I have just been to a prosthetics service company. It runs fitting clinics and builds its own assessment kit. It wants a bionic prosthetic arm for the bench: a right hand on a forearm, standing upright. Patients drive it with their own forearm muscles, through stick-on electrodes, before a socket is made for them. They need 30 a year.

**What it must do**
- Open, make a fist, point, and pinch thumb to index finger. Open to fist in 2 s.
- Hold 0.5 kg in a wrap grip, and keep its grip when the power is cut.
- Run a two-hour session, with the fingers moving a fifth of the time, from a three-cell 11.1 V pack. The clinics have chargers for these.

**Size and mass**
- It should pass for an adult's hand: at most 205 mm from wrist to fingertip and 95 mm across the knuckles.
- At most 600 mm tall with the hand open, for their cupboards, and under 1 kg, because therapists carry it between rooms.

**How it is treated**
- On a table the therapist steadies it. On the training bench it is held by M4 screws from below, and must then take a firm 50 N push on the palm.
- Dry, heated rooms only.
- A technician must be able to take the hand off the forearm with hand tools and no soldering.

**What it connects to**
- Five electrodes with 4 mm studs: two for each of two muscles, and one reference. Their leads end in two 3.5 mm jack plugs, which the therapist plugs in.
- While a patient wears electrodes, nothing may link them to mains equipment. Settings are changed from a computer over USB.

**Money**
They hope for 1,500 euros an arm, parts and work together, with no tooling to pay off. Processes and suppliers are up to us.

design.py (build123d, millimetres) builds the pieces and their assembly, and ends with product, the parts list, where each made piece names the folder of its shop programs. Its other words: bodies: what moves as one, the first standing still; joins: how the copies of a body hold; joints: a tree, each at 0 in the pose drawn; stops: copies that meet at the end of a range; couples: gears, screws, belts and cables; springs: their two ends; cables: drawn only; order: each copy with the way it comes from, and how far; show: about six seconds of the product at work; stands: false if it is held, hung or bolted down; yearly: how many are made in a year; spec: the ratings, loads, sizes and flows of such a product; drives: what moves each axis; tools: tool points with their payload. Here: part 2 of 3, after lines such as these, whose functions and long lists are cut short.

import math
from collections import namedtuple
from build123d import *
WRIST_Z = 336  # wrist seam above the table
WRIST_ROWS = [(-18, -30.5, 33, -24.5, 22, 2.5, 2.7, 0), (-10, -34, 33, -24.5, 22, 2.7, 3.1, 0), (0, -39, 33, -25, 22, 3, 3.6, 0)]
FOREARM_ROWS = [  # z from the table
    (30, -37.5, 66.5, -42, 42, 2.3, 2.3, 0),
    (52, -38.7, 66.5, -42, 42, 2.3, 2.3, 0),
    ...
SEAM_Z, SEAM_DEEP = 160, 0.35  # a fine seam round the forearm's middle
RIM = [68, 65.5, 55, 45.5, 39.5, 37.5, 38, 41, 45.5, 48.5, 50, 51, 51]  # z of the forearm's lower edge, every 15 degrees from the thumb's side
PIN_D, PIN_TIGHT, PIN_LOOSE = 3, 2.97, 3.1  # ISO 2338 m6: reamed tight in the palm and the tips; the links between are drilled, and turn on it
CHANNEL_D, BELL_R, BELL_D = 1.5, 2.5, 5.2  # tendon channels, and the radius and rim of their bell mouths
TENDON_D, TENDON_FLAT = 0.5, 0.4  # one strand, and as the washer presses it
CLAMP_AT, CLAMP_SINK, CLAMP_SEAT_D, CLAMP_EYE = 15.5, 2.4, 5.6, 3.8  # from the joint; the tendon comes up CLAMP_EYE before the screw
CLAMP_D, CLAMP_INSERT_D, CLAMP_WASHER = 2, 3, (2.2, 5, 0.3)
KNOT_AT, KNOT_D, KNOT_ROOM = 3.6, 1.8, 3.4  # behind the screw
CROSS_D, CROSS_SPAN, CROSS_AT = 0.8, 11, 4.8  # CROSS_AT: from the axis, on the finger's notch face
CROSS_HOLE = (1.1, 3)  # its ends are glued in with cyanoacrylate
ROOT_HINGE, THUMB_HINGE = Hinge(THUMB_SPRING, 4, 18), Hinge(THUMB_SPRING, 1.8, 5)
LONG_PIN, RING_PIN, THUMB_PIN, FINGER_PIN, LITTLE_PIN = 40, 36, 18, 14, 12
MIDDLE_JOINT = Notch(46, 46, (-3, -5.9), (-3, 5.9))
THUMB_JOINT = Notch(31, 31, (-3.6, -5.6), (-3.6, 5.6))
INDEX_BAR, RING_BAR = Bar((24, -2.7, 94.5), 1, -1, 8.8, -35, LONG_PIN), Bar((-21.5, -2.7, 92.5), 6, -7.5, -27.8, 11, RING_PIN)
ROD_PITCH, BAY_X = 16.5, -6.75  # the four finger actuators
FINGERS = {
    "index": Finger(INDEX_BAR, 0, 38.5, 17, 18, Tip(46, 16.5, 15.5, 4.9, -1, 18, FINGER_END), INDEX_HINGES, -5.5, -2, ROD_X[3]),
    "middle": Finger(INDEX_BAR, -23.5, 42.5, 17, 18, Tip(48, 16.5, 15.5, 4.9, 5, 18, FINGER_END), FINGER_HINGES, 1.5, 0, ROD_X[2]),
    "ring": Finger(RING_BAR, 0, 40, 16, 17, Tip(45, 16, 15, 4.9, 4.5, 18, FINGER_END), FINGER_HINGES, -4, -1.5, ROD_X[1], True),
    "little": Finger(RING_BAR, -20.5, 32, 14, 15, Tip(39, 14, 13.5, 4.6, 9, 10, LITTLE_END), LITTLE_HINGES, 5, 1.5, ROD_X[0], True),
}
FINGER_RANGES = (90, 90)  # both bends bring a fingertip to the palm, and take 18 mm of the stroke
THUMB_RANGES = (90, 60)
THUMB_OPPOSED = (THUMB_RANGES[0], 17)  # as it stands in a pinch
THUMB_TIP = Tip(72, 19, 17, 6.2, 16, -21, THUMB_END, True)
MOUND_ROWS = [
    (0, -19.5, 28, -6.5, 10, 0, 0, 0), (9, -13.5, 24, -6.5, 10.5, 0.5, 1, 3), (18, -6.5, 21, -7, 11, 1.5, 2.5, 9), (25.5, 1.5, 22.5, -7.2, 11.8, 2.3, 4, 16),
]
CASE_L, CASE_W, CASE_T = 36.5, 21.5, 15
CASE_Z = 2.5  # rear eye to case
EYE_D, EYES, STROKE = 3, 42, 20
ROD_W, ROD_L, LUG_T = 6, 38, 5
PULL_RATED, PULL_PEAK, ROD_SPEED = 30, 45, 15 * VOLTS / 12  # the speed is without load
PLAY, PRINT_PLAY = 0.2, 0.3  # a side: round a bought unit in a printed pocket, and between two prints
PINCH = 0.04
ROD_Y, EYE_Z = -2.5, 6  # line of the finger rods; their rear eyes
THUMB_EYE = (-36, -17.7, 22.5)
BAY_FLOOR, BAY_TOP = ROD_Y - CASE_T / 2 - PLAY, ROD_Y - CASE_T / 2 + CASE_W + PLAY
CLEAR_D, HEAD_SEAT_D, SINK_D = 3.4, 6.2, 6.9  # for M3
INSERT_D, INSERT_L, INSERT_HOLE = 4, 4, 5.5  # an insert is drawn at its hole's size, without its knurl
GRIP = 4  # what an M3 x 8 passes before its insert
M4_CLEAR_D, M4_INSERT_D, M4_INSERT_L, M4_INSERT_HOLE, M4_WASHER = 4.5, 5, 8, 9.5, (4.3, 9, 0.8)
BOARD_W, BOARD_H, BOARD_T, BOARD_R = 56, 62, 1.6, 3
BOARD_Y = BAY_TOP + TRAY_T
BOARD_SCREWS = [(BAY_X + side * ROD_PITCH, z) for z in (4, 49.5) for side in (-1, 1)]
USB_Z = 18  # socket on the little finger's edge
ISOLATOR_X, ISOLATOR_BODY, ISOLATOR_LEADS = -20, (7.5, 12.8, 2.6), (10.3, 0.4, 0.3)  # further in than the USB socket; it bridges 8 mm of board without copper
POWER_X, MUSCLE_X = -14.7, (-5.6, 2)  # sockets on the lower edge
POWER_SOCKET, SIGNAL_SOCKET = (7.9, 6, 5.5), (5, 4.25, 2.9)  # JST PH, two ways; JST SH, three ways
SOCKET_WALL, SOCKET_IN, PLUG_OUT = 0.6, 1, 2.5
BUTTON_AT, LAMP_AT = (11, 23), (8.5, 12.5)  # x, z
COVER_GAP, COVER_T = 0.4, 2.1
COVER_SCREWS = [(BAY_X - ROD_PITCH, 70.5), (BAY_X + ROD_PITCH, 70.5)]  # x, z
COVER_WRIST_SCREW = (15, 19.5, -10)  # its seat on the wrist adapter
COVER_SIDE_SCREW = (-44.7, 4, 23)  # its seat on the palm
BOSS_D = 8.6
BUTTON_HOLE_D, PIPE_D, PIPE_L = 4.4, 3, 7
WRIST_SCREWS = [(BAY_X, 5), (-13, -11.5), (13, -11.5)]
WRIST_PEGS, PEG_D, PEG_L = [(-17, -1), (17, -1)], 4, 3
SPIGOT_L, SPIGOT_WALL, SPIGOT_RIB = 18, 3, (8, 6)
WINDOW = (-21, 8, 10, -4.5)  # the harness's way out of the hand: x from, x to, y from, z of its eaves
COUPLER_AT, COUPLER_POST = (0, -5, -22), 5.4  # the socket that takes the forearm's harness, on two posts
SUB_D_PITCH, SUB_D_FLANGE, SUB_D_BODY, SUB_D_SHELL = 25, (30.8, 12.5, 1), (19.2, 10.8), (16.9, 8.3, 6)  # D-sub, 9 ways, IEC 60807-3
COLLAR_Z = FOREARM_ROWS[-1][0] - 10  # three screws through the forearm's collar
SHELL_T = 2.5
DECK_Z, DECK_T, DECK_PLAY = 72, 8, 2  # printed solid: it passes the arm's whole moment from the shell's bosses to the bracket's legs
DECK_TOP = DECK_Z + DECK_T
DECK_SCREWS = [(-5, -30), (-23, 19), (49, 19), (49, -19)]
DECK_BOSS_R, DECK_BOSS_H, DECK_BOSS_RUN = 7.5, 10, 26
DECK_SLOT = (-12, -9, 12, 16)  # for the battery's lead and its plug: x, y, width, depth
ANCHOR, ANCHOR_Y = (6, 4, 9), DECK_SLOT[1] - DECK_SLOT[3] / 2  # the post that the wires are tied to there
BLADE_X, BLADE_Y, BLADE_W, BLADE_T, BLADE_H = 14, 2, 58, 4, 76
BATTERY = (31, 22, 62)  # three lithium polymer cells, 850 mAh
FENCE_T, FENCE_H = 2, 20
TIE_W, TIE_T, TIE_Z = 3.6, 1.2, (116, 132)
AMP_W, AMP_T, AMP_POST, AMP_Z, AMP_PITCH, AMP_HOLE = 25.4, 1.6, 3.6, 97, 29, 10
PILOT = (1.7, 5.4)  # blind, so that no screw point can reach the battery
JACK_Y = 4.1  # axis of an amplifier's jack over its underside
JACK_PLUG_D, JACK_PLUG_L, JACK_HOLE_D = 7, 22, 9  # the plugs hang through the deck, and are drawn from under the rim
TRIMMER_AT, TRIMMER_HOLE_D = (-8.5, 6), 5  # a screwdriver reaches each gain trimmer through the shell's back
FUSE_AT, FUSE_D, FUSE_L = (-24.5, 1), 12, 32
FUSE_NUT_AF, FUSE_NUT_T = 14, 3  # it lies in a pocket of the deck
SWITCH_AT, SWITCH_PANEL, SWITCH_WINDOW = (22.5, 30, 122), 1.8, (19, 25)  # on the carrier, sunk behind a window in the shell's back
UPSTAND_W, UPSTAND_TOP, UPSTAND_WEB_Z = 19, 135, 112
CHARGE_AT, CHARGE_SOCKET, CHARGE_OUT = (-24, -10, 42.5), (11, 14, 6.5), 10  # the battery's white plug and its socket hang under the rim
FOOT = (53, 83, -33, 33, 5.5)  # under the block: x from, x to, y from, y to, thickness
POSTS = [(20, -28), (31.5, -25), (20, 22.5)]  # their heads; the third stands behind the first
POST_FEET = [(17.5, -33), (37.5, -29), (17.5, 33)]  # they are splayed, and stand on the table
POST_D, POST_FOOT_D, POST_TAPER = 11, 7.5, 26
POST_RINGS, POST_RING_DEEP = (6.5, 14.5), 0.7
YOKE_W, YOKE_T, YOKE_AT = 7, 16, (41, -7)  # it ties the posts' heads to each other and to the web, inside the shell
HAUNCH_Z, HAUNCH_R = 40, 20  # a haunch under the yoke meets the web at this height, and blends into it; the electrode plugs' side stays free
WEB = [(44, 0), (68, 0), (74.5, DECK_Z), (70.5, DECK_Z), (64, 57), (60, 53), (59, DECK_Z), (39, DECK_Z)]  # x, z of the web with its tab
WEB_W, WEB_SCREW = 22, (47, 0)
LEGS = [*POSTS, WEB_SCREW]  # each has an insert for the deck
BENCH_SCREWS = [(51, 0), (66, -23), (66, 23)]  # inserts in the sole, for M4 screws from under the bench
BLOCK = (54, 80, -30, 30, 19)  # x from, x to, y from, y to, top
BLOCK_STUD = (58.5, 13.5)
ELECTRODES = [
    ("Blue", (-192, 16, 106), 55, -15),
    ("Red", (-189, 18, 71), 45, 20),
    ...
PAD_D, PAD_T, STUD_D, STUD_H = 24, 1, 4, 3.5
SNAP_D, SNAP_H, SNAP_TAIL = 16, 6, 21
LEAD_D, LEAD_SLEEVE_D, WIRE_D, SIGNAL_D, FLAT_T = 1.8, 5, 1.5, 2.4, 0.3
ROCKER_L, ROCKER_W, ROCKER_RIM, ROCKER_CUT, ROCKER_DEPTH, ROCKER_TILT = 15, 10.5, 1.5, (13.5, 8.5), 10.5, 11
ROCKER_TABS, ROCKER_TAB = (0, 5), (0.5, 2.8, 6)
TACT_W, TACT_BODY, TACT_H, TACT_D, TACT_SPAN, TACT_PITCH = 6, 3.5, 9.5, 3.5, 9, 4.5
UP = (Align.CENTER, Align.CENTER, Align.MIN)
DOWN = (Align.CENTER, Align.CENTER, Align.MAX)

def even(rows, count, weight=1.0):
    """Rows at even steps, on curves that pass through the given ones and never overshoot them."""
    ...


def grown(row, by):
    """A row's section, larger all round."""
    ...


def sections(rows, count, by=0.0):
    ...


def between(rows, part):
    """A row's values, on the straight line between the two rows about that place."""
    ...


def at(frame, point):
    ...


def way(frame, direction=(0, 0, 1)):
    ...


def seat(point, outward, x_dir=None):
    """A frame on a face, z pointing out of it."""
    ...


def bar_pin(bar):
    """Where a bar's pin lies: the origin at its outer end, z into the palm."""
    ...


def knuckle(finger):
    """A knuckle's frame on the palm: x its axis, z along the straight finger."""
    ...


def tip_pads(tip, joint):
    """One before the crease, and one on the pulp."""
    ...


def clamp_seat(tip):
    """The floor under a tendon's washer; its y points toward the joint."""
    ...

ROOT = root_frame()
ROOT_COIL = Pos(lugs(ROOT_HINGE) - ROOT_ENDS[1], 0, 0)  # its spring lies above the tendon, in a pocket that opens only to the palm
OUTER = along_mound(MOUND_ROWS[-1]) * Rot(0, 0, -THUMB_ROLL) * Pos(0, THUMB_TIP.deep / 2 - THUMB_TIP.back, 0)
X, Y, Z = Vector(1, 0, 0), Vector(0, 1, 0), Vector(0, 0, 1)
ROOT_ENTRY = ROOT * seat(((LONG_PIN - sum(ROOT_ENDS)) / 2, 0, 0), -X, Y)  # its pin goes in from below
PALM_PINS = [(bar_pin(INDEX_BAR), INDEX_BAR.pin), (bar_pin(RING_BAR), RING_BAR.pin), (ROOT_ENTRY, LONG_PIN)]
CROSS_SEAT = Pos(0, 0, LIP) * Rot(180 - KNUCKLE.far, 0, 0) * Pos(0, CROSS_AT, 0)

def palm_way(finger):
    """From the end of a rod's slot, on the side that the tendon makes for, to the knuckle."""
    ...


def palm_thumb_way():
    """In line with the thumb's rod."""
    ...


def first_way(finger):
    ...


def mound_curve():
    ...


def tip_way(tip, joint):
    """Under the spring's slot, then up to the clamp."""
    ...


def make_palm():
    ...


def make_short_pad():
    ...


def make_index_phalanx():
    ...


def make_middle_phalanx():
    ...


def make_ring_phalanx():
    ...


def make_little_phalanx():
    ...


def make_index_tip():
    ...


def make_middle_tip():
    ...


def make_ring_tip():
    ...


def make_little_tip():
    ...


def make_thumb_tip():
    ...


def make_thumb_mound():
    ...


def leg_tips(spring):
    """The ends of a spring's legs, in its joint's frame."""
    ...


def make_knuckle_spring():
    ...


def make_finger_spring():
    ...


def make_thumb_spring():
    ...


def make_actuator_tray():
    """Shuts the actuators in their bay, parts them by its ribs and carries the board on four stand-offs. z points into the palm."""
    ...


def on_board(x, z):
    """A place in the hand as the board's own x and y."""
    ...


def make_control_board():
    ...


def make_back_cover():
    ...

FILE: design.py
def make_wrist_adapter():
    """Flange for the palm and oval spigot for the forearm."""
    low = WRIST_ROWS[0][0]
    mouth_row = (low, *FOREARM_ROWS[-1][1:])
    with BuildPart() as room:
        extrude(Pos(0, 0, -SPIGOT_L) * grown(mouth_row, -GRIP - PRINT_PLAY - SPIGOT_WALL), amount=SPIGOT_L - low - GRIP, dir=(0, 0, 1))
        with Locations(*[Pos(0, 0, -WRIST_Z) * seat for seat in COLLAR_SEATS]):
            Box(60, SPIGOT_RIB[0], 2 * (GRIP + SPIGOT_RIB[1]), mode=Mode.SUBTRACT)
        with Locations(COVER_WRIST_SCREW):  # boss behind the cover's insert
            Box(SPIGOT_RIB[0], 2 * SPIGOT_RIB[1], 2 * SPIGOT_RIB[1] + 1, mode=Mode.SUBTRACT)
        for post, side in zip(COUPLER_SEATS, (Align.MAX, Align.MIN)):  # posts of the harness's socket, which run out to the wall
            with Locations(post.position):
                Cylinder(COUPLER_POST / 2, -COUPLER_AT[2], align=UP, mode=Mode.SUBTRACT)
                Box(20, COUPLER_POST, -COUPLER_AT[2], align=(side, Align.CENTER, Align.MIN), mode=Mode.SUBTRACT)
    with BuildPart() as adapter:
        loft(sections(WRIST_ROWS, 5))
        extrude(grown(mouth_row, -GRIP - PRINT_PLAY), amount=SPIGOT_L - 1, dir=(0, 0, -1))
        loft([Pos(0, 0, k - SPIGOT_L) * grown(mouth_row, k - 1 - GRIP - PRINT_PLAY) for k in (1, 0)])  # lead-in
        add(room.part, mode=Mode.SUBTRACT)
        x0, x1, y, z = WINDOW
        with BuildSketch(Plane.XZ.offset(-y)):  # gabled, so that it prints without support
            Polygon((x0, 1), (x0, z), ((x0 + x1) / 2, z - (x1 - x0) * 0.43), (x1, z), (x1, 1), align=None)
        extrude(amount=-20, mode=Mode.SUBTRACT)
        with Locations(*WRIST_SCREWS):
            Cylinder(CLEAR_D / 2, GRIP, align=DOWN, mode=Mode.SUBTRACT)
        with Locations(*WRIST_PEGS):
            Cylinder(PEG_D / 2 + PRINT_PLAY, GRIP, align=DOWN, mode=Mode.SUBTRACT)
        with Locations(COVER_SEATS[-2]):
            Cylinder(BOSS_D / 2 + COVER_GAP, 6, align=UP, mode=Mode.SUBTRACT)
        with Locations(*ADAPTER_INSERTS):
            Cylinder(INSERT_D / 2, 14, mode=Mode.SUBTRACT)
        with Locations(*COUPLER_SEATS):
            Cylinder(PILOT[0] / 2, PILOT[1] + 1.5, align=DOWN, mode=Mode.SUBTRACT)
    return adapter.part


# ---------------------------------------------------------------- the forearm


def rim_curve(scale):
    """The forearm's lower edge, at that part of its width; between two of these it lies square to the wall."""
    _, x0, x1, _, y1, *_ = FOREARM_ROWS[1]
    heights = RIM + RIM[-2:0:-1]
    turns = [math.tau * k / len(heights) for k in range(len(heights))]
    points = [((x0 + x1 + scale * (x1 - x0) * math.cos(t)) / 2, scale * y1 * math.sin(t), z) for t, z in zip(turns, heights)]
    return Edge.make_spline(points, periodic=True, parameters=list(range(len(points) + 1)))


def forearm_seam():
    """A V groove all round."""
    row = (SEAM_Z, *between(even(FOREARM_ROWS, 60), SEAM_Z))
    with BuildPart() as groove:
        with Locations((0, 0, SEAM_Z)):
            Box(160, 160, 2)
        loft([Pos(0, 0, k) * grown(row, abs(k) - SEAM_DEEP) for k in (-1, 0, 1)], ruled=True, mode=Mode.SUBTRACT)
    return groove.part


def make_forearm_shell():
    top = FOREARM_ROWS[-1]
    with BuildPart() as room:
        loft(sections(FOREARM_ROWS, 14, -SHELL_T))
        with Locations((0, 0, top[0] - SPIGOT_L - 1)):
            Box(100, 100, 40, align=UP, mode=Mode.SUBTRACT)
        extrude(grown(top, -GRIP), amount=SPIGOT_L + 2, dir=(0, 0, -1))
        loft([Pos(0, 0, -k) * grown(top, 1 - k - GRIP) for k in (1, 0)])  # lead-in
        for x, y in DECK_SCREWS:  # bosses that grow out of the wall
            out = Vector(x - BLADE_X, 1.5 * y).normalized() * (2 * DECK_BOSS_R + 1)
            steps = ((0, 0), (0, DECK_BOSS_H), (1, DECK_BOSS_H + DECK_BOSS_RUN))
            loft([Face(Wire.make_circle(DECK_BOSS_R, Plane(Vector(x, y, DECK_TOP + h) + out * k))) for k, h in steps], ruled=True, mode=Mode.SUBTRACT)
    with BuildPart() as shell:
        loft(sections(FOREARM_ROWS, 14))
        add(room.part, mode=Mode.SUBTRACT)
        add(forearm_seam(), mode=Mode.SUBTRACT)
        add(Solid.extrude(Face.make_surface_from_curves(rim_curve(0.8), rim_curve(1.2)), -RIM[0] * Z), mode=Mode.SUBTRACT)
        with BuildSketch(Plane.XZ):
            with Locations(SWITCH_AT[::2]):
                SlotOverall(SWITCH_WINDOW[1], SWITCH_WINDOW[0], rotation=90)
            with Locations(*[(p.X, p.Z) for p in (at(amp, TRIMMER_AT) for amp in AMPS)]):
                Circle(TRIMMER_HOLE_D / 2)
        extrude(amount=-FOREARM_ROWS[0][4], mode=Mode.SUBTRACT)
        with Locations(*[Pos(x, y, DECK_TOP) for x, y in DECK_SCREWS]):
            Cylinder(M4_INSERT_D / 2, M4_INSERT_HOLE, align=UP, mode=Mode.SUBTRACT)
        with Locations(*COLLAR_SEATS):
            CounterSinkHole(CLEAR_D / 2, SINK_D / 2, GRIP + 1, 90)
    return shell.part


def make_carrier():
    """Deck and blade for the battery, the fuse, the switch and the muscle amplifiers; the origin is on the deck's underside."""
    with BuildPart() as carrier:
        extrude(grown((0, *FOREARM_ROWS[3][1:]), -SHELL_T - DECK_PLAY), amount=DECK_T, dir=(0, 0, 1))
        with BuildSketch():
            with Locations(*[(jack.position.X, jack.position.Y) for jack in JACKS]):
                Circle(JACK_HOLE_D / 2)
            with Locations(DECK_SLOT[:2]):
                RectangleRounded(*DECK_SLOT[2:], 3)
            with Locations(FUSE_AT):
                Circle(FUSE_D / 2 + PLAY)
            with Locations(*DECK_SCREWS, *LEGS):
                Circle(M4_CLEAR_D / 2)
        extrude(amount=DECK_T, mode=Mode.SUBTRACT)
        with BuildSketch(Plane.XY.offset(DECK_T)):
            with Locations(FUSE_AT):
                RegularPolygon(FUSE_NUT_AF / 2 + PLAY, 6, major_radius=False, rotation=30)
        extrude(amount=-FUSE_NUT_T, mode=Mode.SUBTRACT)
        with BuildSketch(Plane.XZ.offset(-BLADE_Y)):
            with Locations((BLADE_X, DECK_T)):
                Rectangle(BLADE_W, BLADE_H, align=(Align.CENTER, Align.MIN))
            fillet(vertices().group_by(Axis.Y)[-1], 4)
            for z in TIE_Z:
                with Locations((BLADE_X, z - DECK_Z)), GridLocations(BATTERY[0] + TIE_T + 1, 0, 2, 1):
                    Rectangle(TIE_T + 1, TIE_W + 1, mode=Mode.SUBTRACT)
        extrude(amount=-BLADE_T)
        for side in (-1, 1):  # cheeks that brace the blade and guide the battery
            with BuildSketch(Plane.YZ.offset(BLADE_X + side * (BATTERY[0] / 2 + PLAY))):
                front = BLADE_Y - BATTERY[1]
                Polygon((front, DECK_T), (BLADE_Y, DECK_T), (BLADE_Y, DECK_T + FENCE_H), (front, DECK_T + FENCE_H / 3), align=None)
            extrude(amount=side * FENCE_T)
        with Locations((DECK_SLOT[0], ANCHOR_Y, DECK_T)):
            Box(*ANCHOR, align=(Align.CENTER, Align.MAX, Align.MIN))
        with Locations(*[Pos(0, 0, -DECK_Z) * seat for seat in AMP_SEATS]):
            Cone(2.5 + AMP_POST, 2.5, AMP_POST, align=DOWN)
            Cylinder(PILOT[0] / 2, PILOT[1], align=DOWN, mode=Mode.SUBTRACT)

        # the switch's upstand: a panel with a stiff edge, and a web that passes between the amplifiers to the blade
        (x, y, _), top = SWITCH_AT, UPSTAND_TOP - DECK_Z
        with Locations((x, y, DECK_T)):
            Box(UPSTAND_W, SWITCH_PANEL, top - DECK_T, align=(Align.CENTER, Align.MAX, Align.MIN))
        with Locations((x + UPSTAND_W / 2, y, DECK_T)):
            Box(FENCE_T, 6, top - DECK_T, align=(Align.MAX, Align.MAX, Align.MIN))
        with BuildSketch(Plane.YZ.offset(x - UPSTAND_W / 2)):
            Polygon((BLADE_Y + BLADE_T, DECK_T), (y, DECK_T), (y, top), (y - 6, top), (BLADE_Y + BLADE_T, UPSTAND_WEB_Z - DECK_Z), align=None)
        extrude(amount=FENCE_T)
        with Locations(Pos(0, 0, -DECK_Z) * SWITCH):
            Box(*ROCKER_CUT, 2 * SWITCH_PANEL, mode=Mode.SUBTRACT)
        with Locations(Pos(0, 0, -DECK_Z) * AMP_SEATS[-1]):
            Cylinder(3, y, align=UP, mode=Mode.SUBTRACT)  # a driver's way to the screw behind it
    return carrier.part


def post(head, foot):
    """Tapered toward the table, with two rings; it runs on past both ends."""
    def radius(z):
        return (POST_FOOT_D + (POST_D - POST_FOOT_D) * z / POST_TAPER) / 2

    with BuildPart() as leg:
        with BuildSketch(Plane.XZ):
            Polygon((0, -2), (radius(-2), -2), (POST_D / 2, POST_TAPER), (POST_D / 2, DECK_Z + 2), (0, DECK_Z + 2), align=None)
            fillet(vertices().filter_by_position(Axis.Y, 0, DECK_Z), 200)
            with Locations(*[(radius(z), z) for z in POST_RINGS]):
                Circle(POST_RING_DEEP, mode=Mode.SUBTRACT)
        revolve(axis=Axis.Z)
    return seat(foot, Vector(*head, DECK_Z) - Vector(foot)) * leg.part


def make_base_bracket():
    with BuildPart() as bracket:
        with BuildSketch(Plane.XZ):
            Polygon(*WEB, align=None)
            fillet(vertices().filter_by_position(Axis.Y, 20, DECK_Z - 1), 1.5)
        extrude(amount=WEB_W / 2, both=True)
        for x0, x1, y0, y1, top in (FOOT, BLOCK):
            with BuildSketch():
                with Locations(((x0 + x1) / 2, (y0 + y1) / 2)):
                    RectangleRounded(x1 - x0, y1 - y0, 2)
            extrude(amount=top)
        with Locations(Plane((BLOCK_STUD[0], BLOCK[2], BLOCK_STUD[1]), z_dir=(0, -1, 0))):
            Cone(2.2, 1, 1.2, align=UP)
        with BuildSketch(Plane.XY.offset(DECK_Z)):
            for a, b in ((POSTS[0], POSTS[1]), (POSTS[0], POSTS[2]), (POSTS[1], YOKE_AT), ((POSTS[0][0], WEB_SCREW[1]), WEB_SCREW)):
                SlotCenterPoint((Vector(a) + Vector(b)) / 2, b, YOKE_W)
        extrude(amount=-YOKE_T)
        with BuildSketch(Plane.XZ.offset(WEB_W / 2)):  # the haunch
            bar, toe = POSTS[0][0], Vector(WEB[0]) + (Vector(WEB[-1]) - Vector(WEB[0])) * HAUNCH_Z / DECK_Z
            Polygon(WEB[0], (WEB_SCREW[0], DECK_Z), (bar, DECK_Z), (bar, DECK_Z - YOKE_T), toe, align=None)
            fillet(vertices().sort_by(Axis.Y)[1], HAUNCH_R)
        extrude(amount=-(WEB_W + YOKE_W) / 2)
        for head, foot in zip(POSTS, POST_FEET):
            add(post(head, foot))
        Box(200, 200, DECK_Z, align=UP, mode=Mode.INTERSECT)
        with Locations(*LEG_SEATS, *BENCH_SEATS):
            Cylinder(M4_INSERT_D / 2, M4_INSERT_HOLE, align=DOWN, mode=Mode.SUBTRACT)
    return bracket.part


BACK, BELOW = (0, 1, 0), (0, 0, -1)
COVER_SEATS = [*(seat((x, BAY_TOP, z), BACK) for x, z in COVER_SCREWS), seat(COVER_WRIST_SCREW, BACK), seat(COVER_SIDE_SCREW, (-1, 0, 0))]
BOARD_SEATS = [seat((x, BAY_TOP, z), BACK) for x, z in BOARD_SCREWS]
WRIST_SEATS = [seat((x, y, 0), BELOW) for x, y in WRIST_SCREWS]
PALM_INSERTS = [*BOARD_SEATS, *WRIST_SEATS, *COVER_SEATS[:2], COVER_SEATS[-1]]
_, _LEFT, _RIGHT, _, _REAR, *_ = FOREARM_ROWS[-1]
COLLAR_SEATS = [seat(p, out, (0, 0, 1)) for p, out in (((_LEFT, 0, COLLAR_Z), (-1, 0, 0)), ((_RIGHT, 0, COLLAR_Z), (1, 0, 0)), (((_LEFT + _RIGHT) / 2, _REAR, COLLAR_Z), BACK))]
ADAPTER_INSERTS = [*(Pos(0, 0, -WRIST_Z) * s * Pos(0, 0, -GRIP - PRINT_PLAY) for s in COLLAR_SEATS), COVER_SEATS[-2]]
DECK_SEATS = [seat((x, y, DECK_TOP), BELOW) for x, y in DECK_SCREWS]
LEG_SEATS, BENCH_SEATS = [Pos(x, y, DECK_Z) for x, y in LEGS], [seat((x, y, 0), BELOW) for x, y in BENCH_SCREWS]
AMPS = [seat((BLADE_X + side * AMP_PITCH / 2, BLADE_Y + BLADE_T + AMP_POST, AMP_Z), BACK, (-1, 0, 0)) for side in (-1, 1)]
AMP_SEATS = [amp * Pos(side * AMP_HOLE, side * AMP_HOLE, 0) for amp in AMPS for side in (-1, 1)]
JACKS = [amp * seat((0, -AMP_W / 2, JACK_Y), (0, -1, 0)) for amp in AMPS]
SWITCH = seat(SWITCH_AT, BACK, (0, 0, 1))
COUPLER = seat(COUPLER_AT, BELOW, (1, 0, 0))
COUPLER_SEATS = [COUPLER * Pos(side * SUB_D_PITCH / 2, 0, 0) for side in (-1, 1)]


# ---------------------------------------------------------------- bought parts


def make_actuator_case():
    """Motor, spur gears, lead screw and potentiometer in their moulded case."""
    with BuildPart() as case:
        with BuildSketch(Plane.XY.offset(CASE_Z)):
            with Locations((0, (CASE_W - CASE_T) / 2)):
                RectangleRounded(CASE_T, CASE_W, 2.5)
        extrude(amount=CASE_L)
        with BuildSketch(Plane.XY.offset(CASE_Z + 7)):  # seam of the gear cover
            with Locations((0, (CASE_W - CASE_T) / 2)):
                Rectangle(CASE_T + 1, CASE_W + 1)
                RectangleRounded(CASE_T - 0.6, CASE_W - 0.6, 2.2, mode=Mode.SUBTRACT)
        extrude(amount=0.5, mode=Mode.SUBTRACT)
        with BuildSketch(Plane.XZ):
            with Locations((0, CASE_Z / 2)):
                SlotCenterToCenter(CASE_Z, ROD_W, rotation=90)
            Circle(EYE_D / 2, mode=Mode.SUBTRACT)
        extrude(amount=LUG_T / 2, both=True)
        with Locations((0, 0, EYES + ROD_W / 2 - ROD_L - 0.5)):
            Box(ROD_W + 0.1, ROD_W + 0.1, CASE_L, align=UP, mode=Mode.SUBTRACT)
    return case.part


def make_actuator_rod():
    """The origin is at its eye."""
    with BuildPart() as rod:
        with BuildSketch(Plane.XZ):
            Circle(ROD_W / 2)
            Rectangle(ROD_W, ROD_L - ROD_W / 2, align=(Align.CENTER, Align.MAX))
            Circle(EYE_D / 2 + 0.05, mode=Mode.SUBTRACT)
        extrude(amount=ROD_W / 2, both=True)
    return rod.part


def button_head(d, length, across, high, key):
    """ISO 7380."""
    r, rim = d / 2, across / 2
    with BuildPart() as screw:
        with BuildSketch(Plane.XZ):
            with BuildLine():
                Polyline((0.77 * r, high), (0, high), (0, -length), (r - 0.35, -length), (r, 0.35 - length), (r, 0), (rim, 0), (rim, 0.3))
                ThreePointArc((rim, 0.3), (0.74 * rim, 0.7 * high), (0.77 * r, high))
            make_face()
        revolve(axis=Axis.Z)
        with BuildSketch(Plane.XY.offset(high)):
            RegularPolygon(key / 2, 6, major_radius=False)
        extrude(amount=-2 * high / 3, mode=Mode.SUBTRACT)
    return screw.part


def make_screw():
    return button_head(3, 8, 5.7, 1.65, 2)


def make_deck_screw():
    return button_head(4, 16, 7.6, 2.2, 2.5)


def dowel(length):
    """ISO 2338."""
    with BuildPart() as pin:
        Cylinder(PIN_D / 2, length, align=UP)
        chamfer(pin.edges().filter_by(GeomType.CIRCLE), 0.3)
    return pin.part


def make_long_pin():
    return dowel(LONG_PIN)


def make_ring_pin():
    return dowel(RING_PIN)


def make_thumb_pin():
    return dowel(THUMB_PIN)


def make_finger_pin():
    return dowel(FINGER_PIN)


def make_little_pin():
    return dowel(LITTLE_PIN)


def make_collar_screw():
    """ISO 10642, M3 x 8."""
    with BuildPart() as screw:
        with BuildSketch(Plane.XZ):
            Polygon((0, 0), (0, -8), (1.2, -8), (1.5, -7.7), (1.5, -1.86), (3.36, 0), align=None)
        revolve(axis=Axis.Z)
        with BuildSketch():
            RegularPolygon(1, 6, major_radius=False)
        extrude(amount=-1.2, mode=Mode.SUBTRACT)
    return screw.part


def make_amplifier_screw():
    """Thread-forming, 2.2 x 6.5."""
    with BuildPart() as screw:
        with BuildSketch(Plane.XZ):
            Polygon((0, -6.5), (0.2, -6.5), (1.1, -4.74), (1.1, 0), (2.1, 0), (2.1, 1.06), (1.4, 1.83), (0, 1.83), align=None)
        revolve(axis=Axis.Z)
        with Locations((0, 0, 1.83), Location((0, 0, 1.83), (0, 0, 90))):
            Box(2, 0.5, 1, align=DOWN, mode=Mode.SUBTRACT)
    return screw.part


def make_insert():
    with BuildPart() as insert:
        Cylinder(INSERT_D / 2, INSERT_L, align=DOWN)
        Hole(1.5)
    return insert.part


def make_deck_insert():
    with BuildPart() as insert:
        Cylinder(M4_INSERT_D / 2, M4_INSERT_L, align=DOWN)
        Hole(2)
    return insert.part


def make_clamp_insert():
    with BuildPart() as insert:
        Cylinder(CLAMP_INSERT_D / 2, INSERT_L, align=DOWN)
        Hole(CLAMP_D / 2)
    return insert.part


def plain_washer(bore, across, thick):
    """ISO 7089."""
    with BuildPart() as washer:
        Cylinder(across / 2, thick, align=UP)
        Hole(bore / 2)
    return washer.part


def make_clamp_washer():
    return plain_washer(*CLAMP_WASHER)


def make_deck_washer():
    return plain_washer(*M4_WASHER)


def make_clamp_screw():
    """ISO 7045, M2 x 4."""
    with BuildPart() as screw:
        with BuildSketch(Plane.XZ):
            Polygon((0, -4), (0.75, -4), (1, -3.76), (1, 0), (2, 0), (2, 0.72), (1.2, 1.6), (0, 1.6), align=None)
        revolve(axis=Axis.Z)
        with Locations((0, 0, 1.6), Location((0, 0, 1.6), (0, 0, 90))):
            Box(1.9, 0.45, 0.9, align=DOWN, mode=Mode.SUBTRACT)
    return screw.part


def make_light_pipe():
    with BuildPart() as pipe:
        Cylinder(PIPE_D / 2, PIPE_L, align=DOWN)
        fillet(pipe.edges().group_by(Axis.Z)[-1], 0.5)
    return pipe.part


def make_button_body():
    with BuildPart() as body:
        Box(TACT_W, TACT_W, TACT_BODY, align=UP)
        with GridLocations(0, TACT_PITCH, 1, 2):
            Box(TACT_SPAN, 0.7, 0.3, align=UP)
        with Locations((0, 0, TACT_BODY)):
            Hole(TACT_D / 2 + 0.1, 1.3)
    return body.part


def make_button_stem():
    with BuildPart() as stem:
        with Locations((0, 0, TACT_H)):
            Cylinder(TACT_D / 2, TACT_H - TACT_BODY + 0.8, align=DOWN)
        chamfer(stem.edges().group_by(Axis.Z)[-1], 0.15)
    return stem.part


def make_port_isolator():
    """A wide chip with eight leads on each side."""
    with BuildPart() as chip:
        Box(*ISOLATOR_BODY, align=UP)
        with GridLocations(0, 1.27, 1, 8):
            Box(*ISOLATOR_LEADS, align=UP)
    return chip.part

def socket(size):
    """Side entry: it lies on z = 0 and opens at y = 0, with a slot for its plug's key."""
    wide, long, high = size
    with BuildPart() as housing:
        Box(*size, align=(Align.CENTER, Align.MIN, Align.MIN))
        with Locations((0, 0, high / 2)):
            Box(wide - 2 * SOCKET_WALL, 2 * (long - 1), high - 2 * SOCKET_WALL, mode=Mode.SUBTRACT)
        with Locations((0, 0, high)):
            Box(wide / 3, long, 3 * SOCKET_WALL, mode=Mode.SUBTRACT)
    return housing.part


def plug_for(size, out=PLUG_OUT):
    wide, long, high = size
    with BuildPart() as plug:
        with Locations((0, -out, high / 2)):
            Box(wide - 2 * SOCKET_WALL + PINCH, long - 1 + out, high - 2 * SOCKET_WALL, align=(Align.CENTER, Align.MIN, Align.CENTER))
        with Locations((0, 0, high - SOCKET_WALL)):
            Box(wide / 3 - PLAY, long / 2, SOCKET_WALL, align=UP)
    return plug.part


def make_power_socket():
    return socket(POWER_SOCKET)


def make_power_plug():
    return plug_for(POWER_SOCKET)


def make_signal_socket():
    return socket(SIGNAL_SOCKET)


def make_signal_plug():
    return plug_for(SIGNAL_SOCKET)


def make_battery_socket():
    return socket(CHARGE_SOCKET)


def make_charging_plug():
    return plug_for(CHARGE_SOCKET, CHARGE_OUT)


def sub_d(grow):
    """The D of a D-sub's shell, which keys it."""
    with BuildSketch() as shell:
        Trapezoid(SUB_D_SHELL[0] + 2 * grow + 0.8, SUB_D_SHELL[1] + 2 * grow, 80)
        fillet(vertices(), 2.5 + grow)
    return shell.sketch


def sub_d_flange():
    with BuildPart() as flange:
        with BuildSketch():
            RectangleRounded(*SUB_D_FLANGE[:2], 1)
            with GridLocations(SUB_D_PITCH, 0, 2, 1):
                Circle(1.5, mode=Mode.SUBTRACT)
        extrude(amount=SUB_D_FLANGE[2])
    return flange.part


def make_wrist_socket():
    """The half with pins, which aren't drawn."""
    with BuildPart() as half:
        add(sub_d_flange())
        with BuildSketch():
            RectangleRounded(*SUB_D_BODY, 2.5)
        extrude(amount=-5)
        with BuildSketch(Plane.XY.offset(SUB_D_FLANGE[2])):
            add(sub_d(0.4))
            add(sub_d(0), mode=Mode.SUBTRACT)
        extrude(amount=SUB_D_SHELL[2])
    return half.part


def make_wrist_plug():
    """The half with shrouded contacts, on the battery's side; the origin is on the rim of its mate."""
    with BuildPart() as half:
        add(sub_d_flange())
        with BuildSketch():
            RectangleRounded(*SUB_D_BODY, 2.5)
        extrude(amount=10)
        extrude(sub_d(PINCH / 2), amount=PLAY - SUB_D_SHELL[2])
    return half.part


def make_switch_housing():
    """Rocker switch for a cut-out of 13.5 x 8.5."""
    cut_l, cut_w = ROCKER_CUT
    with BuildPart() as housing:
        with BuildSketch():
            RectangleRounded(ROCKER_L, ROCKER_W, 1)
        extrude(amount=ROCKER_RIM)
        Box(cut_l - 0.3, cut_w - 0.3, ROCKER_DEPTH, align=DOWN)
        with BuildSketch(Plane.XZ):  # snap wedges
            end = cut_l / 2 - 0.2
            Polygon((end, -1.2), (end, -0.65 * ROCKER_DEPTH), (end + 0.75, -SWITCH_PANEL - 0.6), align=None)
            mirror(about=Plane.YZ)
        extrude(amount=0.22 * cut_w, both=True)
        with Locations((0, 0, -4)):
            Box(cut_l - 2.3, cut_w - 1.7, 8, align=UP, mode=Mode.SUBTRACT)
        with Locations(Location((0, 0, ROCKER_RIM / 2), (90, 0, 0))):
            Cylinder(0.55, cut_w - 0.8, mode=Mode.SUBTRACT)
        with Locations(*[(x, 0, -ROCKER_DEPTH) for x in ROCKER_TABS]):
            Box(*ROCKER_TAB, align=DOWN)
    return housing.part


def make_switch_rocker():
    """The origin is on its pivot."""
    r, top = ROCKER_CUT[0] / 2 - 1.3, ROCKER_RIM / 2 + 0.3
    edge = top + r * math.tan(math.radians(ROCKER_TILT))
    with BuildPart() as rocker:
        with BuildSketch(Plane.XZ):
            Circle(r)
            Polygon((0, top), (-r, edge), (-r, -2), (r, -2), (r, edge), align=None, mode=Mode.INTERSECT)
        extrude(amount=ROCKER_CUT[1] / 2 - 1, both=True)
        Cylinder(0.5, ROCKER_CUT[1] - 0.9, rotation=(90, 0, 0))
    return rocker.part


def make_battery():
    with BuildPart() as pack:
        Box(*BATTERY, align=UP)
        fillet(pack.edges(), 2)
    return pack.part


def closed_tie(wide, deep, head_y):
    """A cable tie, drawn tight round what is so wide and deep."""
    with BuildPart() as tie:
        with BuildSketch():
            RectangleRounded(wide + 2 * TIE_T + 0.2, deep + 2 * TIE_T, TIE_T + 0.2)
            RectangleRounded(wide + 0.2, deep, 0.2, mode=Mode.SUBTRACT)
        extrude(amount=TIE_W / 2, both=True)
        with Locations((-wide / 2 - 0.1, head_y)):
            Box(4.5, 6.4, 6.2, align=(Align.MAX, Align.CENTER, Align.CENTER))
    return tie.part


def make_battery_tie():
    return closed_tie(BATTERY[0], BATTERY[1] + BLADE_T, -4)


def make_lead_tie():
    return closed_tie(ANCHOR[0], ANCHOR[1] + 2 * WIRE_D + PLAY, 0)


def make_fuse_holder():
    """For a 5 x 20 fuse, M12 x 1; the cap is below z = 0."""
    with BuildPart() as holder:
        with BuildSketch(Plane.XZ):
            r = FUSE_D / 2
            Polygon((0, -10), (r - 0.5, -10), (r, -9), (r, -2), (r + 1.5, -2), (r + 1.5, 0), (r, 0), (r, 10), (r - 1.2, 10), (r - 1.2, FUSE_L - 6), (0, FUSE_L - 6), align=None)
        revolve(axis=Axis.Z)
        with Locations((0, 0, FUSE_L - 6)), GridLocations(0, 6, 1, 2):
            Box(2.8, 0.5, 6, align=UP)
        with Locations((0, 0, -10)):
            Box(8, 1.2, 1.5, align=UP, mode=Mode.SUBTRACT)
    return holder.part


def make_fuse_nut():
    with BuildPart() as nut:
        with BuildSketch():
            RegularPolygon(FUSE_NUT_AF / 2, 6, major_radius=False, rotation=30)
            Circle(FUSE_D / 2, mode=Mode.SUBTRACT)
        extrude(amount=FUSE_NUT_T)
    return nut.part


def make_muscle_amplifier():
    """A one-inch board: 3.5 mm jack at -y, three-way header at +y, gain trimmer and two chips."""
    with BuildPart() as amp:
        with BuildSketch():
            RectangleRounded(AMP_W, AMP_W, 1.5)
            with Locations((AMP_HOLE, AMP_HOLE), (-AMP_HOLE, -AMP_HOLE)):
                Circle(1.25, mode=Mode.SUBTRACT)
        extrude(amount=AMP_T)
        for x, y, size in ((0, 6 - AMP_W / 2, (6, 12, 5)), (0, AMP_W / 2 - 3, (8, 6, 4.5)), (*TRIMMER_AT, (4.5, 4.5, 2.5)), (8, -3, (4, 8.6, 1.5)), (-8, -2.5, (4, 5, 1.5))):
            with Locations((x, y, AMP_T)):
                Box(*size, align=UP)
        with Locations(seat((0, -AMP_W / 2, JACK_Y), (0, -1, 0))):
            Cylinder(1.75, 11.5, align=DOWN, mode=Mode.SUBTRACT)
    return amp.part


def make_electrode_plug():
    """3.5 mm three-pole jack plug."""
    with BuildPart() as plug:
        with BuildSketch(Plane.XZ):
            r = JACK_PLUG_D / 2
            Polygon((0, -11), (1.2, -11), (1.75, -10), (1.75, 0), (r, 0), (r, 14), (r - 1, JACK_PLUG_L), (0, JACK_PLUG_L), align=None)
        revolve(axis=Axis.Z)
    return plug.part


def make_electrode_pad():
    with BuildPart() as pad:
        Cylinder(PAD_D / 2, PAD_T, align=UP)
        with Locations((-PAD_D / 2, 0)):
            Cylinder(4, PAD_T, align=UP)  # pull tab
        with Locations((0, 0, PAD_T)):
            Cylinder(STUD_D / 2, STUD_H, align=UP)
    return pad.part


def make_electrode_snap():
    with BuildPart() as snap:
        Cylinder(SNAP_D / 2, SNAP_H, align=UP)
        fillet(snap.edges().group_by(Axis.Z)[-1], 2)
        with Locations(seat((3, 0, SNAP_H / 2 - 0.3), (1, 0, 0))):
            Cone(2.4, 1.5, SNAP_TAIL - 3, align=UP)
        Cylinder(STUD_D / 2, STUD_H + PLAY, align=UP, mode=Mode.SUBTRACT)
    return snap.part


# ---------------------------------------------------------------- where the moving pieces stand

HAND = Pos(0, 0, WRIST_Z)
BOARD = HAND * seat((BAY_X, BOARD_Y, BOARD_H / 2), BACK, (-1, 0, 0))
TRAY = HAND * seat((BAY_X, BOARD_Y, 0), (0, -1, 0), (1, 0, 0))
BUTTON = BOARD * Pos(*on_board(*BUTTON_AT), BOARD_T)
SOCKETS = [BOARD * Pos(*on_board(x, SOCKET_IN), BOARD_T) for x in (POWER_X, *MUSCLE_X)]
ROCKER = SWITCH * Pos(0, 0, ROCKER_RIM / 2) * Rot(0, ROCKER_TILT, 0)
PADS = [Pos(place) * Rot(0, 0, faces) * seat((0, 0, 0), -Y, -X) for _, place, faces, _ in ELECTRODES]
SNAP_SEATS = [pad * Pos(0, 0, PAD_T) * Rot(0, 0, 90 + electrode[3]) for pad, electrode in zip(PADS, ELECTRODES)]

# A digit as it stands: the frames of its two joints and two links, of its actuator and rod, and how far that is drawn in;
# its hinges, and their angles at the end of the stroke and at most; its tendon's channels; the frames of its pads and its clamp.
Digit = namedtuple("Digit", "root first joint tip case rod drawn hinges closed ranges ways eye pads clamp")


def digit(root, joint, case, hinges, closed, ranges, palm, first, tip, notch_size):
    drawn = STROKE * hinges[0].bend / closed[0]
    link = root * Rot(hinges[0].bend, 0, 0)
    end = link * joint * Rot(hinges[1].bend, 0, 0)
    *last, eye = tip_way(tip, notch_size)
    ways = HAND * Edge.make_line(*palm), link * first, end * Edge.make_line(*last)
    rod, pads = case * Pos(0, 0, EYES + STROKE - drawn), [end * pad for pad in tip_pads(tip, notch_size)]
    return Digit(root, link, link * joint, end, case, rod, drawn, hinges, closed, ranges, ways, at(end, eye), pads, end * clamp_seat(tip))


def tip_pin(d, length):
    """Where the pin of a digit's second joint lies."""
    return d.tip * seat((length / 2, 0, 0), -X, (0, 1, 0))


DIGITS = {
    name: digit(HAND * knuckle(f), Pos(0, 0, f.long), HAND * Pos(f.rod_x, ROD_Y, EYE_Z), f.hinges, FINGER_RANGES, FINGER_RANGES,
                palm_way(f), Edge.make_line(*first_way(f)), f.tip, MIDDLE_JOINT)
    for name, f in FINGERS.items()
}
DIGITS["thumb"] = digit(HAND * ROOT, OUTER, HAND * seat(THUMB_EYE, (1, 0, 0), BACK), (ROOT_HINGE, THUMB_HINGE), THUMB_OPPOSED, THUMB_RANGES,
                        palm_thumb_way(), mound_curve(), THUMB_TIP, THUMB_JOINT)
INDEX, MIDDLE, RING, LITTLE, THUMB = DIGITS.values()
WRIST_PLUG = HAND * COUPLER * Pos(0, 0, SUB_D_FLANGE[2] + SUB_D_SHELL[2])
SCREW_SEATS = [HAND * s * Pos(0, 0, GRIP) for s in (*BOARD_SEATS, *WRIST_SEATS, *COVER_SEATS)]
INSERT_SEATS = [HAND * s for s in (*PALM_INSERTS, *ADAPTER_INSERTS)]
DECK_WASHERS = [s * Pos(0, 0, DECK_T) for s in (*DECK_SEATS, *LEG_SEATS)]
DECK_INSERTS = [*DECK_SEATS, *LEG_SEATS, *BENCH_SEATS]

if __name__ == "__main__":
    knuckle_spring, finger_spring, thumb_spring = make_knuckle_spring(), make_finger_spring(), make_thumb_spring()
    long_pin, finger_pin, short_pad = make_long_pin(), make_finger_pin(), make_short_pad()
    clamp_insert, clamp_washer, clamp_screw = make_clamp_insert(), make_clamp_washer(), make_clamp_screw()
    case, rod = make_actuator_case(), make_actuator_rod()
    deck_insert, deck_washer, deck_screw = make_deck_insert(), make_deck_washer(), make_deck_screw()
    screw, collar_screw, amplifier_screw, insert = make_screw(), make_collar_screw(), make_amplifier_screw(), make_insert()
    amplifier, jack_plug, tie, pad, snap = make_muscle_amplifier(), make_electrode_plug(), make_battery_tie(), make_electrode_pad(), make_electrode_snap()
    snaps = {colour: [place for place, e in zip(SNAP_SEATS, ELECTRODES) if e[0] == colour] for colour in ("Red", "Blue", "Black")}
    assembly = Compound(children=[
        Location() * make_forearm_shell(),  # Forearm shell-1
        Location() * make_base_bracket(),  # Base bracket-1
        Pos(0, 0, DECK_Z) * make_carrier(),  # Carrier-1
        HAND * make_wrist_adapter(),  # Wrist adapter-1
        HAND * make_palm(),  # Palm-1
        HAND * make_back_cover(),  # Back cover-1
        TRAY * make_actuator_tray(),  # Actuator tray-1
        BOARD * make_control_board(),  # Control board-1
        INDEX.first * make_index_phalanx(),  # Index phalanx-1
        INDEX.tip * make_index_tip(),  # Index tip-1
        MIDDLE.first * make_middle_phalanx(),  # Middle phalanx-1
        MIDDLE.tip * make_middle_tip(),  # Middle tip-1
        RING.first * make_ring_phalanx(),  # Ring phalanx-1
        RING.tip * make_ring_tip(),  # Ring tip-1
        LITTLE.first * make_little_phalanx(),  # Little phalanx-1
        LITTLE.tip * make_little_tip(),  # Little tip-1
        THUMB.first * make_thumb_mound(),  # Thumb mound-1
        THUMB.tip * make_thumb_tip(),  # Thumb tip-1
        *[d.root * knuckle_spring for d in (INDEX, MIDDLE, RING)],  # Knuckle spring
        *[place * finger_spring for place in (INDEX.joint, MIDDLE.joint, RING.joint, LITTLE.root, LITTLE.joint)],  # Finger spring
        *[place * thumb_spring for place in (THUMB.root * ROOT_COIL, THUMB.joint)],  # Thumb spring
        *[HAND * place * long_pin for place in (bar_pin(INDEX_BAR), ROOT_ENTRY)],  # Long pin
        HAND * bar_pin(RING_BAR) * make_ring_pin(),  # Ring pin-1
        *[tip_pin(d, FINGER_PIN) * finger_pin for d in (INDEX, MIDDLE, RING)],  # Finger pin
        tip_pin(LITTLE, LITTLE_PIN) * make_little_pin(),  # Little pin-1
        tip_pin(THUMB, THUMB_PIN) * make_thumb_pin(),  # Thumb pin-1
        *[place * short_pad for d in DIGITS.values() for place in d.pads],  # Short pad
        *[d.case * case for d in DIGITS.values()],  # Actuator case
        *[d.rod * rod for d in DIGITS.values()],  # Actuator rod
        *[d.clamp * clamp_insert for d in DIGITS.values()],  # Clamp insert
        *[d.clamp * Pos(0, 0, TENDON_FLAT) * clamp_washer for d in DIGITS.values()],  # Clamp washer
        *[d.clamp * Pos(0, 0, TENDON_FLAT + CLAMP_WASHER[2]) * clamp_screw for d in DIGITS.values()],  # Clamp screw
        BUTTON * make_button_body(),  # Button body-1
        BUTTON * make_button_stem(),  # Button stem-1
        BOARD * Pos(*on_board(ISOLATOR_X, USB_Z), BOARD_T) * make_port_isolator(),  # Port isolator-1
        SOCKETS[0] * make_power_socket(),  # Power socket-1
        SOCKETS[0] * make_power_plug(),  # Power plug-1
        *[place * make_signal_socket() for place in SOCKETS[1:]],  # Signal socket
        *[place * make_signal_plug() for place in SOCKETS[1:]],  # Signal plug
        BOARD * Pos(*on_board(*LAMP_AT), BOARD_T + PIPE_L + 2) * make_light_pipe(),  # Light pipe-1
        HAND * COUPLER * make_wrist_socket(),  # Wrist socket-1
        *[HAND * place * Pos(0, 0, SUB_D_FLANGE[2]) * amplifier_screw for place in COUPLER_SEATS],  # Socket screw
        WRIST_PLUG * make_wrist_plug(),  # Wrist plug-1
        *[place * insert for place in INSERT_SEATS],  # Insert
        *[place * screw for place in SCREW_SEATS],  # Screw
        *[place * deck_insert for place in DECK_INSERTS],  # Deck insert
        *[place * deck_washer for place in DECK_WASHERS],  # Deck washer
        *[place * Pos(0, 0, M4_WASHER[2]) * deck_screw for place in DECK_WASHERS],  # Deck screw
        *[place * Pos(0, 0, -0.09) * collar_screw for place in COLLAR_SEATS],  # Collar screw
        Pos(BLADE_X, BLADE_Y - BATTERY[1] / 2, DECK_TOP) * make_battery(),  # Battery-1
        *[Pos(BLADE_X, BLADE_Y + (BLADE_T - BATTERY[1]) / 2, z) * tie for z in TIE_Z],  # Battery tie
        Pos(DECK_SLOT[0], ANCHOR_Y - (ANCHOR[1] - PLAY) / 2 + WIRE_D, DECK_TOP + TIE_W) * Rot(0, 0, 180) * make_lead_tie(),  # Lead tie-1
        Pos(*FUSE_AT, DECK_Z) * make_fuse_holder(),  # Fuse holder-1
        Pos(*FUSE_AT, DECK_TOP - FUSE_NUT_T) * make_fuse_nut(),  # Fuse nut-1
        SWITCH * make_switch_housing(),  # Switch housing-1
        ROCKER * make_switch_rocker(),  # Switch rocker-1
        Pos(CHARGE_AT) * make_battery_socket(),  # Battery socket-1
        Pos(CHARGE_AT) * make_charging_plug(),  # Charging plug-1
        *[place * amplifier for place in AMPS],  # Muscle amplifier
        *[place * Pos(0, 0, AMP_T) * amplifier_screw for place in AMP_SEATS],  # Amplifier screw
        *[place * jack_plug for place in JACKS],  # Electrode plug
        *[place * pad for place in PADS],  # Electrode pad
        *[place * snap for place in snaps["Red"]],  # Red snap
        *[place * snap for place in snaps["Blue"]],  # Blue snap
        *[place * snap for place in snaps["Black"]],  # Black snap
    ])


# ---------------------------------------------------------------- the product


def copies(name, first, last=None):
    return [f"{name}-{k}" for k in range(first, (last or first) + 1)]


def xyz(vector):
    return [round(v, 3) for v in vector]


def made(name, material, finish):
    return {name: {"folder": name.lower().replace(" ", "_"), "material": material, "finish": finish}}


def bought(name, finish, material, grams, **more):
    return {"bought": name, "finish": finish, "material": material, "grams": grams, **more}


def line(body, *points):
    """Stations of a cable that runs smoothly through these points."""
    p = [Vector(q) for q in points]
    ways = [(p[k] - p[max(k - 1, 0)]).normalized() if k == len(p) - 1 else (p[k + 1] - p[k]).normalized() if k == 0
            else ((p[k + 1] - p[k]).normalized() + (p[k] - p[k - 1]).normalized()).normalized() for k in range(len(p))]
    return [[body, xyz(q), xyz(d)] for q, d in zip(p, ways)]


def cable(d, colour, *points):
    return {"d": d, "finish": f"{colour} plastic", "through": line("arm", *points)}


def strand(owners, d, side):
    """Stations of one half of a tendon: out of the rod's eye and along its nose, along each channel, round the bell mouths,
    straight across each notch, up to the clamp, and past its screw to the knot."""
    r, (rod, *links) = TENDON_D / 2, owners
    eye = [((0, 0, EYE_D / 2 - r), (0, side, 0)), ((0, side * (ROD_W / 2 - r), EYE_D / 2 - r), (0, side, 0)), ((0, side * (ROD_W / 2 + r), ROD_W / 2 - r), Z)]
    stations = [(rod, at(d.rod, p), way(d.rod, to)) for p, to in eye]
    beside = [way(frame, X) * side * r for frame in (d.root, d.joint)]
    for k, (body, run) in enumerate(zip(links, d.ways)):
        first, last = beside[max(k - 1, 0)], beside[min(k, 1)]
        if k:
            before = d.ways[k - 1]
            across = (run @ 0 - before @ 1).normalized()
            leaves, enters = before @ 1 + (before % 1 + across) * BELL_R / 2, run @ 0 - (run % 0 + across) * BELL_R / 2
            if d is THUMB and k == 1:  # it lies on the mound's round root, and dives at the mouth's rim
                rim = mound_curve() @ 0 - mound_curve() % 0 * BELL_R - Z * BELL_R
                enters = at(d.first, (rim.X + r, MOUND_ROWS[0][3] - r, rim.Z))
            stations += [(owner, point + first, (enters - leaves).normalized()) for owner, point in ((links[k - 1], leaves), (body, enters))]
        parts = (0, 1) if run.geom_type == GeomType.LINE else (0, 0.25, 0.75, 1)
        stations += [(body, run @ part + (last if part > 0.5 else first), run % part) for part in parts]
    rise = Edge.make_tangent_arc(run @ 1, run % 1, d.eye)
    stations += [(body, rise @ part + way(d.clamp, X) * side * r, rise % part) for part in (0.45, 0.85)]
    loop = [(r, CLAMP_SEAT_D / 2, TENDON_FLAT / 2), (CLAMP_D / 2 + r, 0, TENDON_FLAT / 2), (r, -CLAMP_SEAT_D / 2, TENDON_FLAT / 2), (r, -KNOT_AT, KNOT_D / 2)]
    stations += [(body, at(d.clamp, (side * x, y, z)), way(d.clamp, (0, -1, 0))) for x, y, z in loop]
    return [[body, xyz(point), xyz(direction)] for body, point, direction in stations]


def cross_strand(body, d):
    """Out of one hole in a finger's notch face, across behind the tendon, and into the other."""
    half, r = CROSS_SPAN / 2, CROSS_D / 2
    left = [((-half, 0, r - CROSS_HOLE[1]), Z), ((-half, 0, -r), Z), ((CROSS_D - half, 0, r), X)]
    right = [((-x, y, z), (to.X, 0, -to.Z)) for (x, y, z), to in reversed(left)]
    return [[body, xyz(at(d.first * CROSS_SEAT, p)), xyz(way(d.first * CROSS_SEAT, to))] for p, to in left + right]


def put(names, direction, travel):
    return {"put": [names] if isinstance(names, str) else names, "from": xyz(direction), "travel": travel}


LINKS = {name: (f"{name.title()} {'mound' if name == 'thumb' else 'phalanx'}-1", f"{name.title()} tip-1") for name in DIGITS}
SPRINGS = {
    "index": ("Knuckle spring-1", "Finger spring-1"), "middle": ("Knuckle spring-2", "Finger spring-2"), "ring": ("Knuckle spring-3", "Finger spring-3"),
    "little": ("Finger spring-4", "Finger spring-5"), "thumb": ("Thumb spring-1", "Thumb spring-2"),
}
TIP_PINS = dict(zip(DIGITS, (*copies("Finger pin", 1, 3), "Little pin-1", "Thumb pin-1")))
ROOT_PINS = dict(zip(("Long pin-1", "Ring pin-1", "Long pin-2"), PALM_PINS))
TENDON = "#e6e2d6 plastic"
bodies, joints, couples, springs, drives, tendons, digit_groups, digit_steps = {"arm": ["Forearm shell-1"]}, [], [], [], [], [], [], []
joins = [[pin, "Palm-1", "press"] for pin in ROOT_PINS]
for k, (name, d) in enumerate(DIGITS.items(), 1):
    rod_body, links = f"{name} rod", (f"{name} first link", f"{name} tip")
    bodies[rod_body] = [f"Actuator rod-{k}"]
    bodies[links[0]] = [LINKS[name][0], SPRINGS[name][1]]
    bodies[links[1]] = [LINKS[name][1], TIP_PINS[name], f"Clamp insert-{k}", f"Clamp washer-{k}", f"Clamp screw-{k}"]
    joins += [[f"Clamp insert-{k}", LINKS[name][1], "press"], [TIP_PINS[name], LINKS[name][1], "press"]]
    joints.append({"name": name, "type": "slide", "on": "arm", "moves": rod_body, "at": xyz(d.rod.position), "axis": xyz(-way(d.rod)), "range": [-d.drawn, STROKE - d.drawn]})
    drives.append({"joint": name, "by": [f"Actuator case-{k}", f"Actuator rod-{k}"], "rated": PULL_RATED, "peak": PULL_PEAK, "speed": ROD_SPEED})
    words = ("root", "outer joint") if name == "thumb" else ("knuckle", "middle joint")
    steps = [{"put": [LINKS[name][0]]}]
    for j, (frame, hinge) in enumerate(zip((d.root * ROOT_COIL if name == "thumb" else d.root, d.joint), d.hinges)):
        piece, before = LINKS[name][j], ("arm", links[0])[j]
        joints.append({"name": f"{name} {words[j]}", "type": "hinge", "on": before, "moves": links[j], "at": xyz(frame.position),
                       "axis": xyz(way(frame, X)), "range": [-hinge.bend, d.ranges[j] - hinge.bend]})
        couples.append({"follows": f"{name} {words[j]}", "drive": name, "ratio": (d.closed[j] - hinge.bend) / (STROKE - d.drawn), "cable": True})
        near, far = (xyz(at(frame, tip)) for tip in leg_tips(hinge.spring))
        springs.append({"copy": SPRINGS[name][j], "from": [before, near], "to": [links[j], far]})
        far_leg = way(frame * Rot(hinge.spring.sits, 0, 0))
        if hinge is ROOT_HINGE:  # this spring goes into its pocket first
            steps.append(put(SPRINGS[name][j], -far_leg, 20))
            digit_steps.append(put(f"@{name}", way(frame), 20))
        else:
            (digit_steps, steps)[j].extend([put(SPRINGS[name][j], way(frame), 15), put((f"@{name}", piece)[j], far_leg, 15)])
    steps.append(put(TIP_PINS[name], way(d.joint, X), 20))
    for grip_pad, place in zip(copies("Short pad", 2 * k - 1, 2 * k), d.pads):
        bodies[links[1]].append(grip_pad)
        joins.append([grip_pad, LINKS[name][1], "glue"])
        steps.append(put(grip_pad, -way(place, BACK), 6))
    digit_groups.append({"group": name, "steps": [*steps, put(f"Clamp insert-{k}", way(d.clamp), 12)]})
    knot = line(links[1], *(at(d.clamp, (x, -KNOT_AT, KNOT_D / 2)) for x in (-KNOT_D / 2, KNOT_D / 2)))
    for across, stations in ((KNOT_D, knot), *((TENDON_D, strand((rod_body, "arm", *links), d, side)) for side in (-1, 1))):
        tendons.append({"d": across, "finish": TENDON, "through": stations})
tendons += [{"d": CROSS_D, "finish": TENDON, "through": cross_strand(f"{name} first link", DIGITS[name])} for name, f in FINGERS.items() if f.crossed]
digit_steps += [put(pin, -way(place), long + 5) for pin, (place, long) in ROOT_PINS.items()]

PRINT, NYLON = "#141416 plastic", "#17171a plastic"
ACTUATOR = "micro linear actuator PQ12, 12 V, 63:1, 45 N, stroke 20, with potentiometer and five-way flat lead"
BUTTON_NAME = "long-stem surface-mount tactile switch TL3301, 12 V 50 mA, 2.6 N"
SWITCH_NAME = "miniature snap-in rocker switch KCD11, on-off, 3 A"
FUSE_NAME = "panel fuse holder M12 with nut and 5 x 20 fuse, 2 A slow"
pieces = {}
for name in ("Forearm shell", "Base bracket", "Carrier", "Wrist adapter", "Back cover"):
    pieces |= made(name, "PLA", PRINT)
for name in ("Palm", "Actuator tray", *(link[:-2] for pair in LINKS.values() for link in pair)):
    pieces |= made(name, "PA12", NYLON)
for name in ("Knuckle", "Finger", "Thumb"):
    pieces |= made(f"{name} spring", "spring steel", "blackened steel")
pieces |= made("Short pad", "rubber NBR", "#17171a rubber")
pieces |= made("Control board", "FR4", "green")
pieces |= {
    "Actuator case": bought(ACTUATOR, "dark grey plastic", "pa66", 13),
    "Actuator rod": bought(ACTUATOR, "black plastic", "pa66", 2),
    **{f"{name} pin": {"bought": f"ISO2338 {PIN_D}x{long}", "finish": "blackened steel"}
       for name, long in (("Long", LONG_PIN), ("Ring", RING_PIN), ("Finger", FINGER_PIN), ("Little", LITTLE_PIN), ("Thumb", THUMB_PIN))},
    "Clamp insert": {"bought": "INSERT M2x4"},
    "Clamp washer": {"bought": "ISO7089 M2", "finish": "blackened steel"},
    "Clamp screw": {"bought": "ISO7045 M2x4", "finish": "blackened steel"},
    "Button body": bought(BUTTON_NAME, "black plastic", "pa6", 0.25),
    "Button stem": bought(BUTTON_NAME, "grey plastic", "pom", 0.09),
    "Port isolator": bought("USB isolator ADuM4160, 5 kV, in the wide case with 8 mm of creepage", "black plastic", "FR4", 0.5),
    "Power socket": bought("JST PH socket, 2 ways, side entry, 2 A", "ivory plastic", "pa66", 0.3),
    "Power plug": bought("JST PH plug, 2 ways, 2 A", "white plastic", "pa66", 0.2),
    "Signal socket": bought("JST SH socket, 3 ways, side entry, 1 A", "ivory plastic", "pa66", 0.1),
    "Signal plug": bought("JST SH plug, 3 ways, 1 A", "white plastic", "pa66", 0.05),
    "Light pipe": bought("light pipe, plain rod 3 x 7", "clear", "PC", 0.06),
    "Wrist socket": bought("D-sub panel connector, 9 ways, male, 5 A", "tin", "mild steel S235", 4),
    "Wrist plug": bought("D-sub cable connector, 9 ways, female, moulded on, 5 A", "black plastic", "PVC", 6),
    "Socket screw": {"bought": "TAPPING 2.2x6.5"},
    "Insert": {"bought": "INSERT M3x4"},
    "Screw": {"bought": "ISO7380 M3x8", "finish": "blackened steel"},
    "Deck insert": {"bought": "INSERT M4x8"},
    "Deck washer": {"bought": "ISO7089 M4", "finish": "blackened steel"},
    "Deck screw": {"bought": "ISO7380 M4x16", "finish": "blackened steel"},
    "Collar screw": {"bought": "ISO10642 M3x8", "finish": "blackened steel"},
    "Battery": bought("lithium polymer battery 3S 11.1 V 850 mAh, with protection and balancing board, thermistor, 3 A resettable fuse and two-wire lead", "blue plastic", "PVC", 72),
    "Battery tie": bought("cable tie 3.6 x 200, nylon, 180 N", "white plastic", "pa66", 0.7, flexible=True),
    "Lead tie": bought("cable tie 3.6 x 100, nylon, 180 N", "black plastic", "pa66", 0.3, flexible=True),
    "Fuse holder": bought(FUSE_NAME, "black plastic", "pa66", 5, threads=[{"male": True, "d": FUSE_D, "pitch": 1, "from": [0, 0, 0], "to": [0, 0, 10]}]),
    "Fuse nut": bought(FUSE_NAME, "black plastic", "pa66", 0.3, threads=[{"male": False, "d": FUSE_D, "pitch": 1, "from": [0, 0, 0], "to": [0, 0, 3]}]),
    "Switch housing": bought(SWITCH_NAME, "black plastic", "pa66", 1.3),
    "Switch rocker": bought(SWITCH_NAME, "black plastic", "pa66", 0.3),
    "Charging plug": bought("keyed two-way wire-to-wire plug of the battery, shrouded contacts, 5 A", "white plastic", "pa66", 1.2),
    "Battery socket": bought("keyed two-way wire-to-wire socket, 5 A", "white plastic", "pa66", 1),
    "Muscle amplifier": bought("EMG muscle amplifier module 5 V 10 mA, rectified output, 3.5 mm jack", "red plastic", "FR4", 4),
    "Amplifier screw": {"bought": "TAPPING 2.2x6.5"},
    "Electrode plug": bought("3.5 mm three-pole jack plug of an electrode lead", "black plastic", "PVC", 2.5),
    "Electrode pad": bought("stick-on gel electrode 24 mm with 4 mm stud", "white plastic", "foam", 0.8),
    **{f"{colour} snap": bought(f"4 mm snap of an electrode lead, {colour.lower()}", f"{colour.lower()} plastic", "PVC", 1.2) for colour in ("Red", "Blue", "Black")},
}

joins += [[insert, host, "press"] for host, some in (("Palm-1", (1, 10)), ("Wrist adapter-1", (11, 14))) for insert in copies("Insert", *some)]
joins += [[insert, host, "press"] for host, some in (("Forearm shell-1", (1, 4)), ("Base bracket-1", (5, len(DECK_INSERTS)))) for insert in copies("Deck insert", *some)]
joins += [["Button body-1", "Control board-1", "solder"], ["Port isolator-1", "Control board-1", "solder"], ["Light pipe-1", "Back cover-1", "glue"], ["Switch housing-1", "Carrier-1", "snap"], ["Lead tie-1", "Carrier-1", "tie"]]
joins += [["Wrist plug-1", "Wrist socket-1", "press"], ["Charging plug-1", "Battery socket-1", "press"]]
joins += [[tie, held, "tie"] for tie in copies("Battery tie", 1, 2) for held in ("Battery-1", "Carrier-1")]
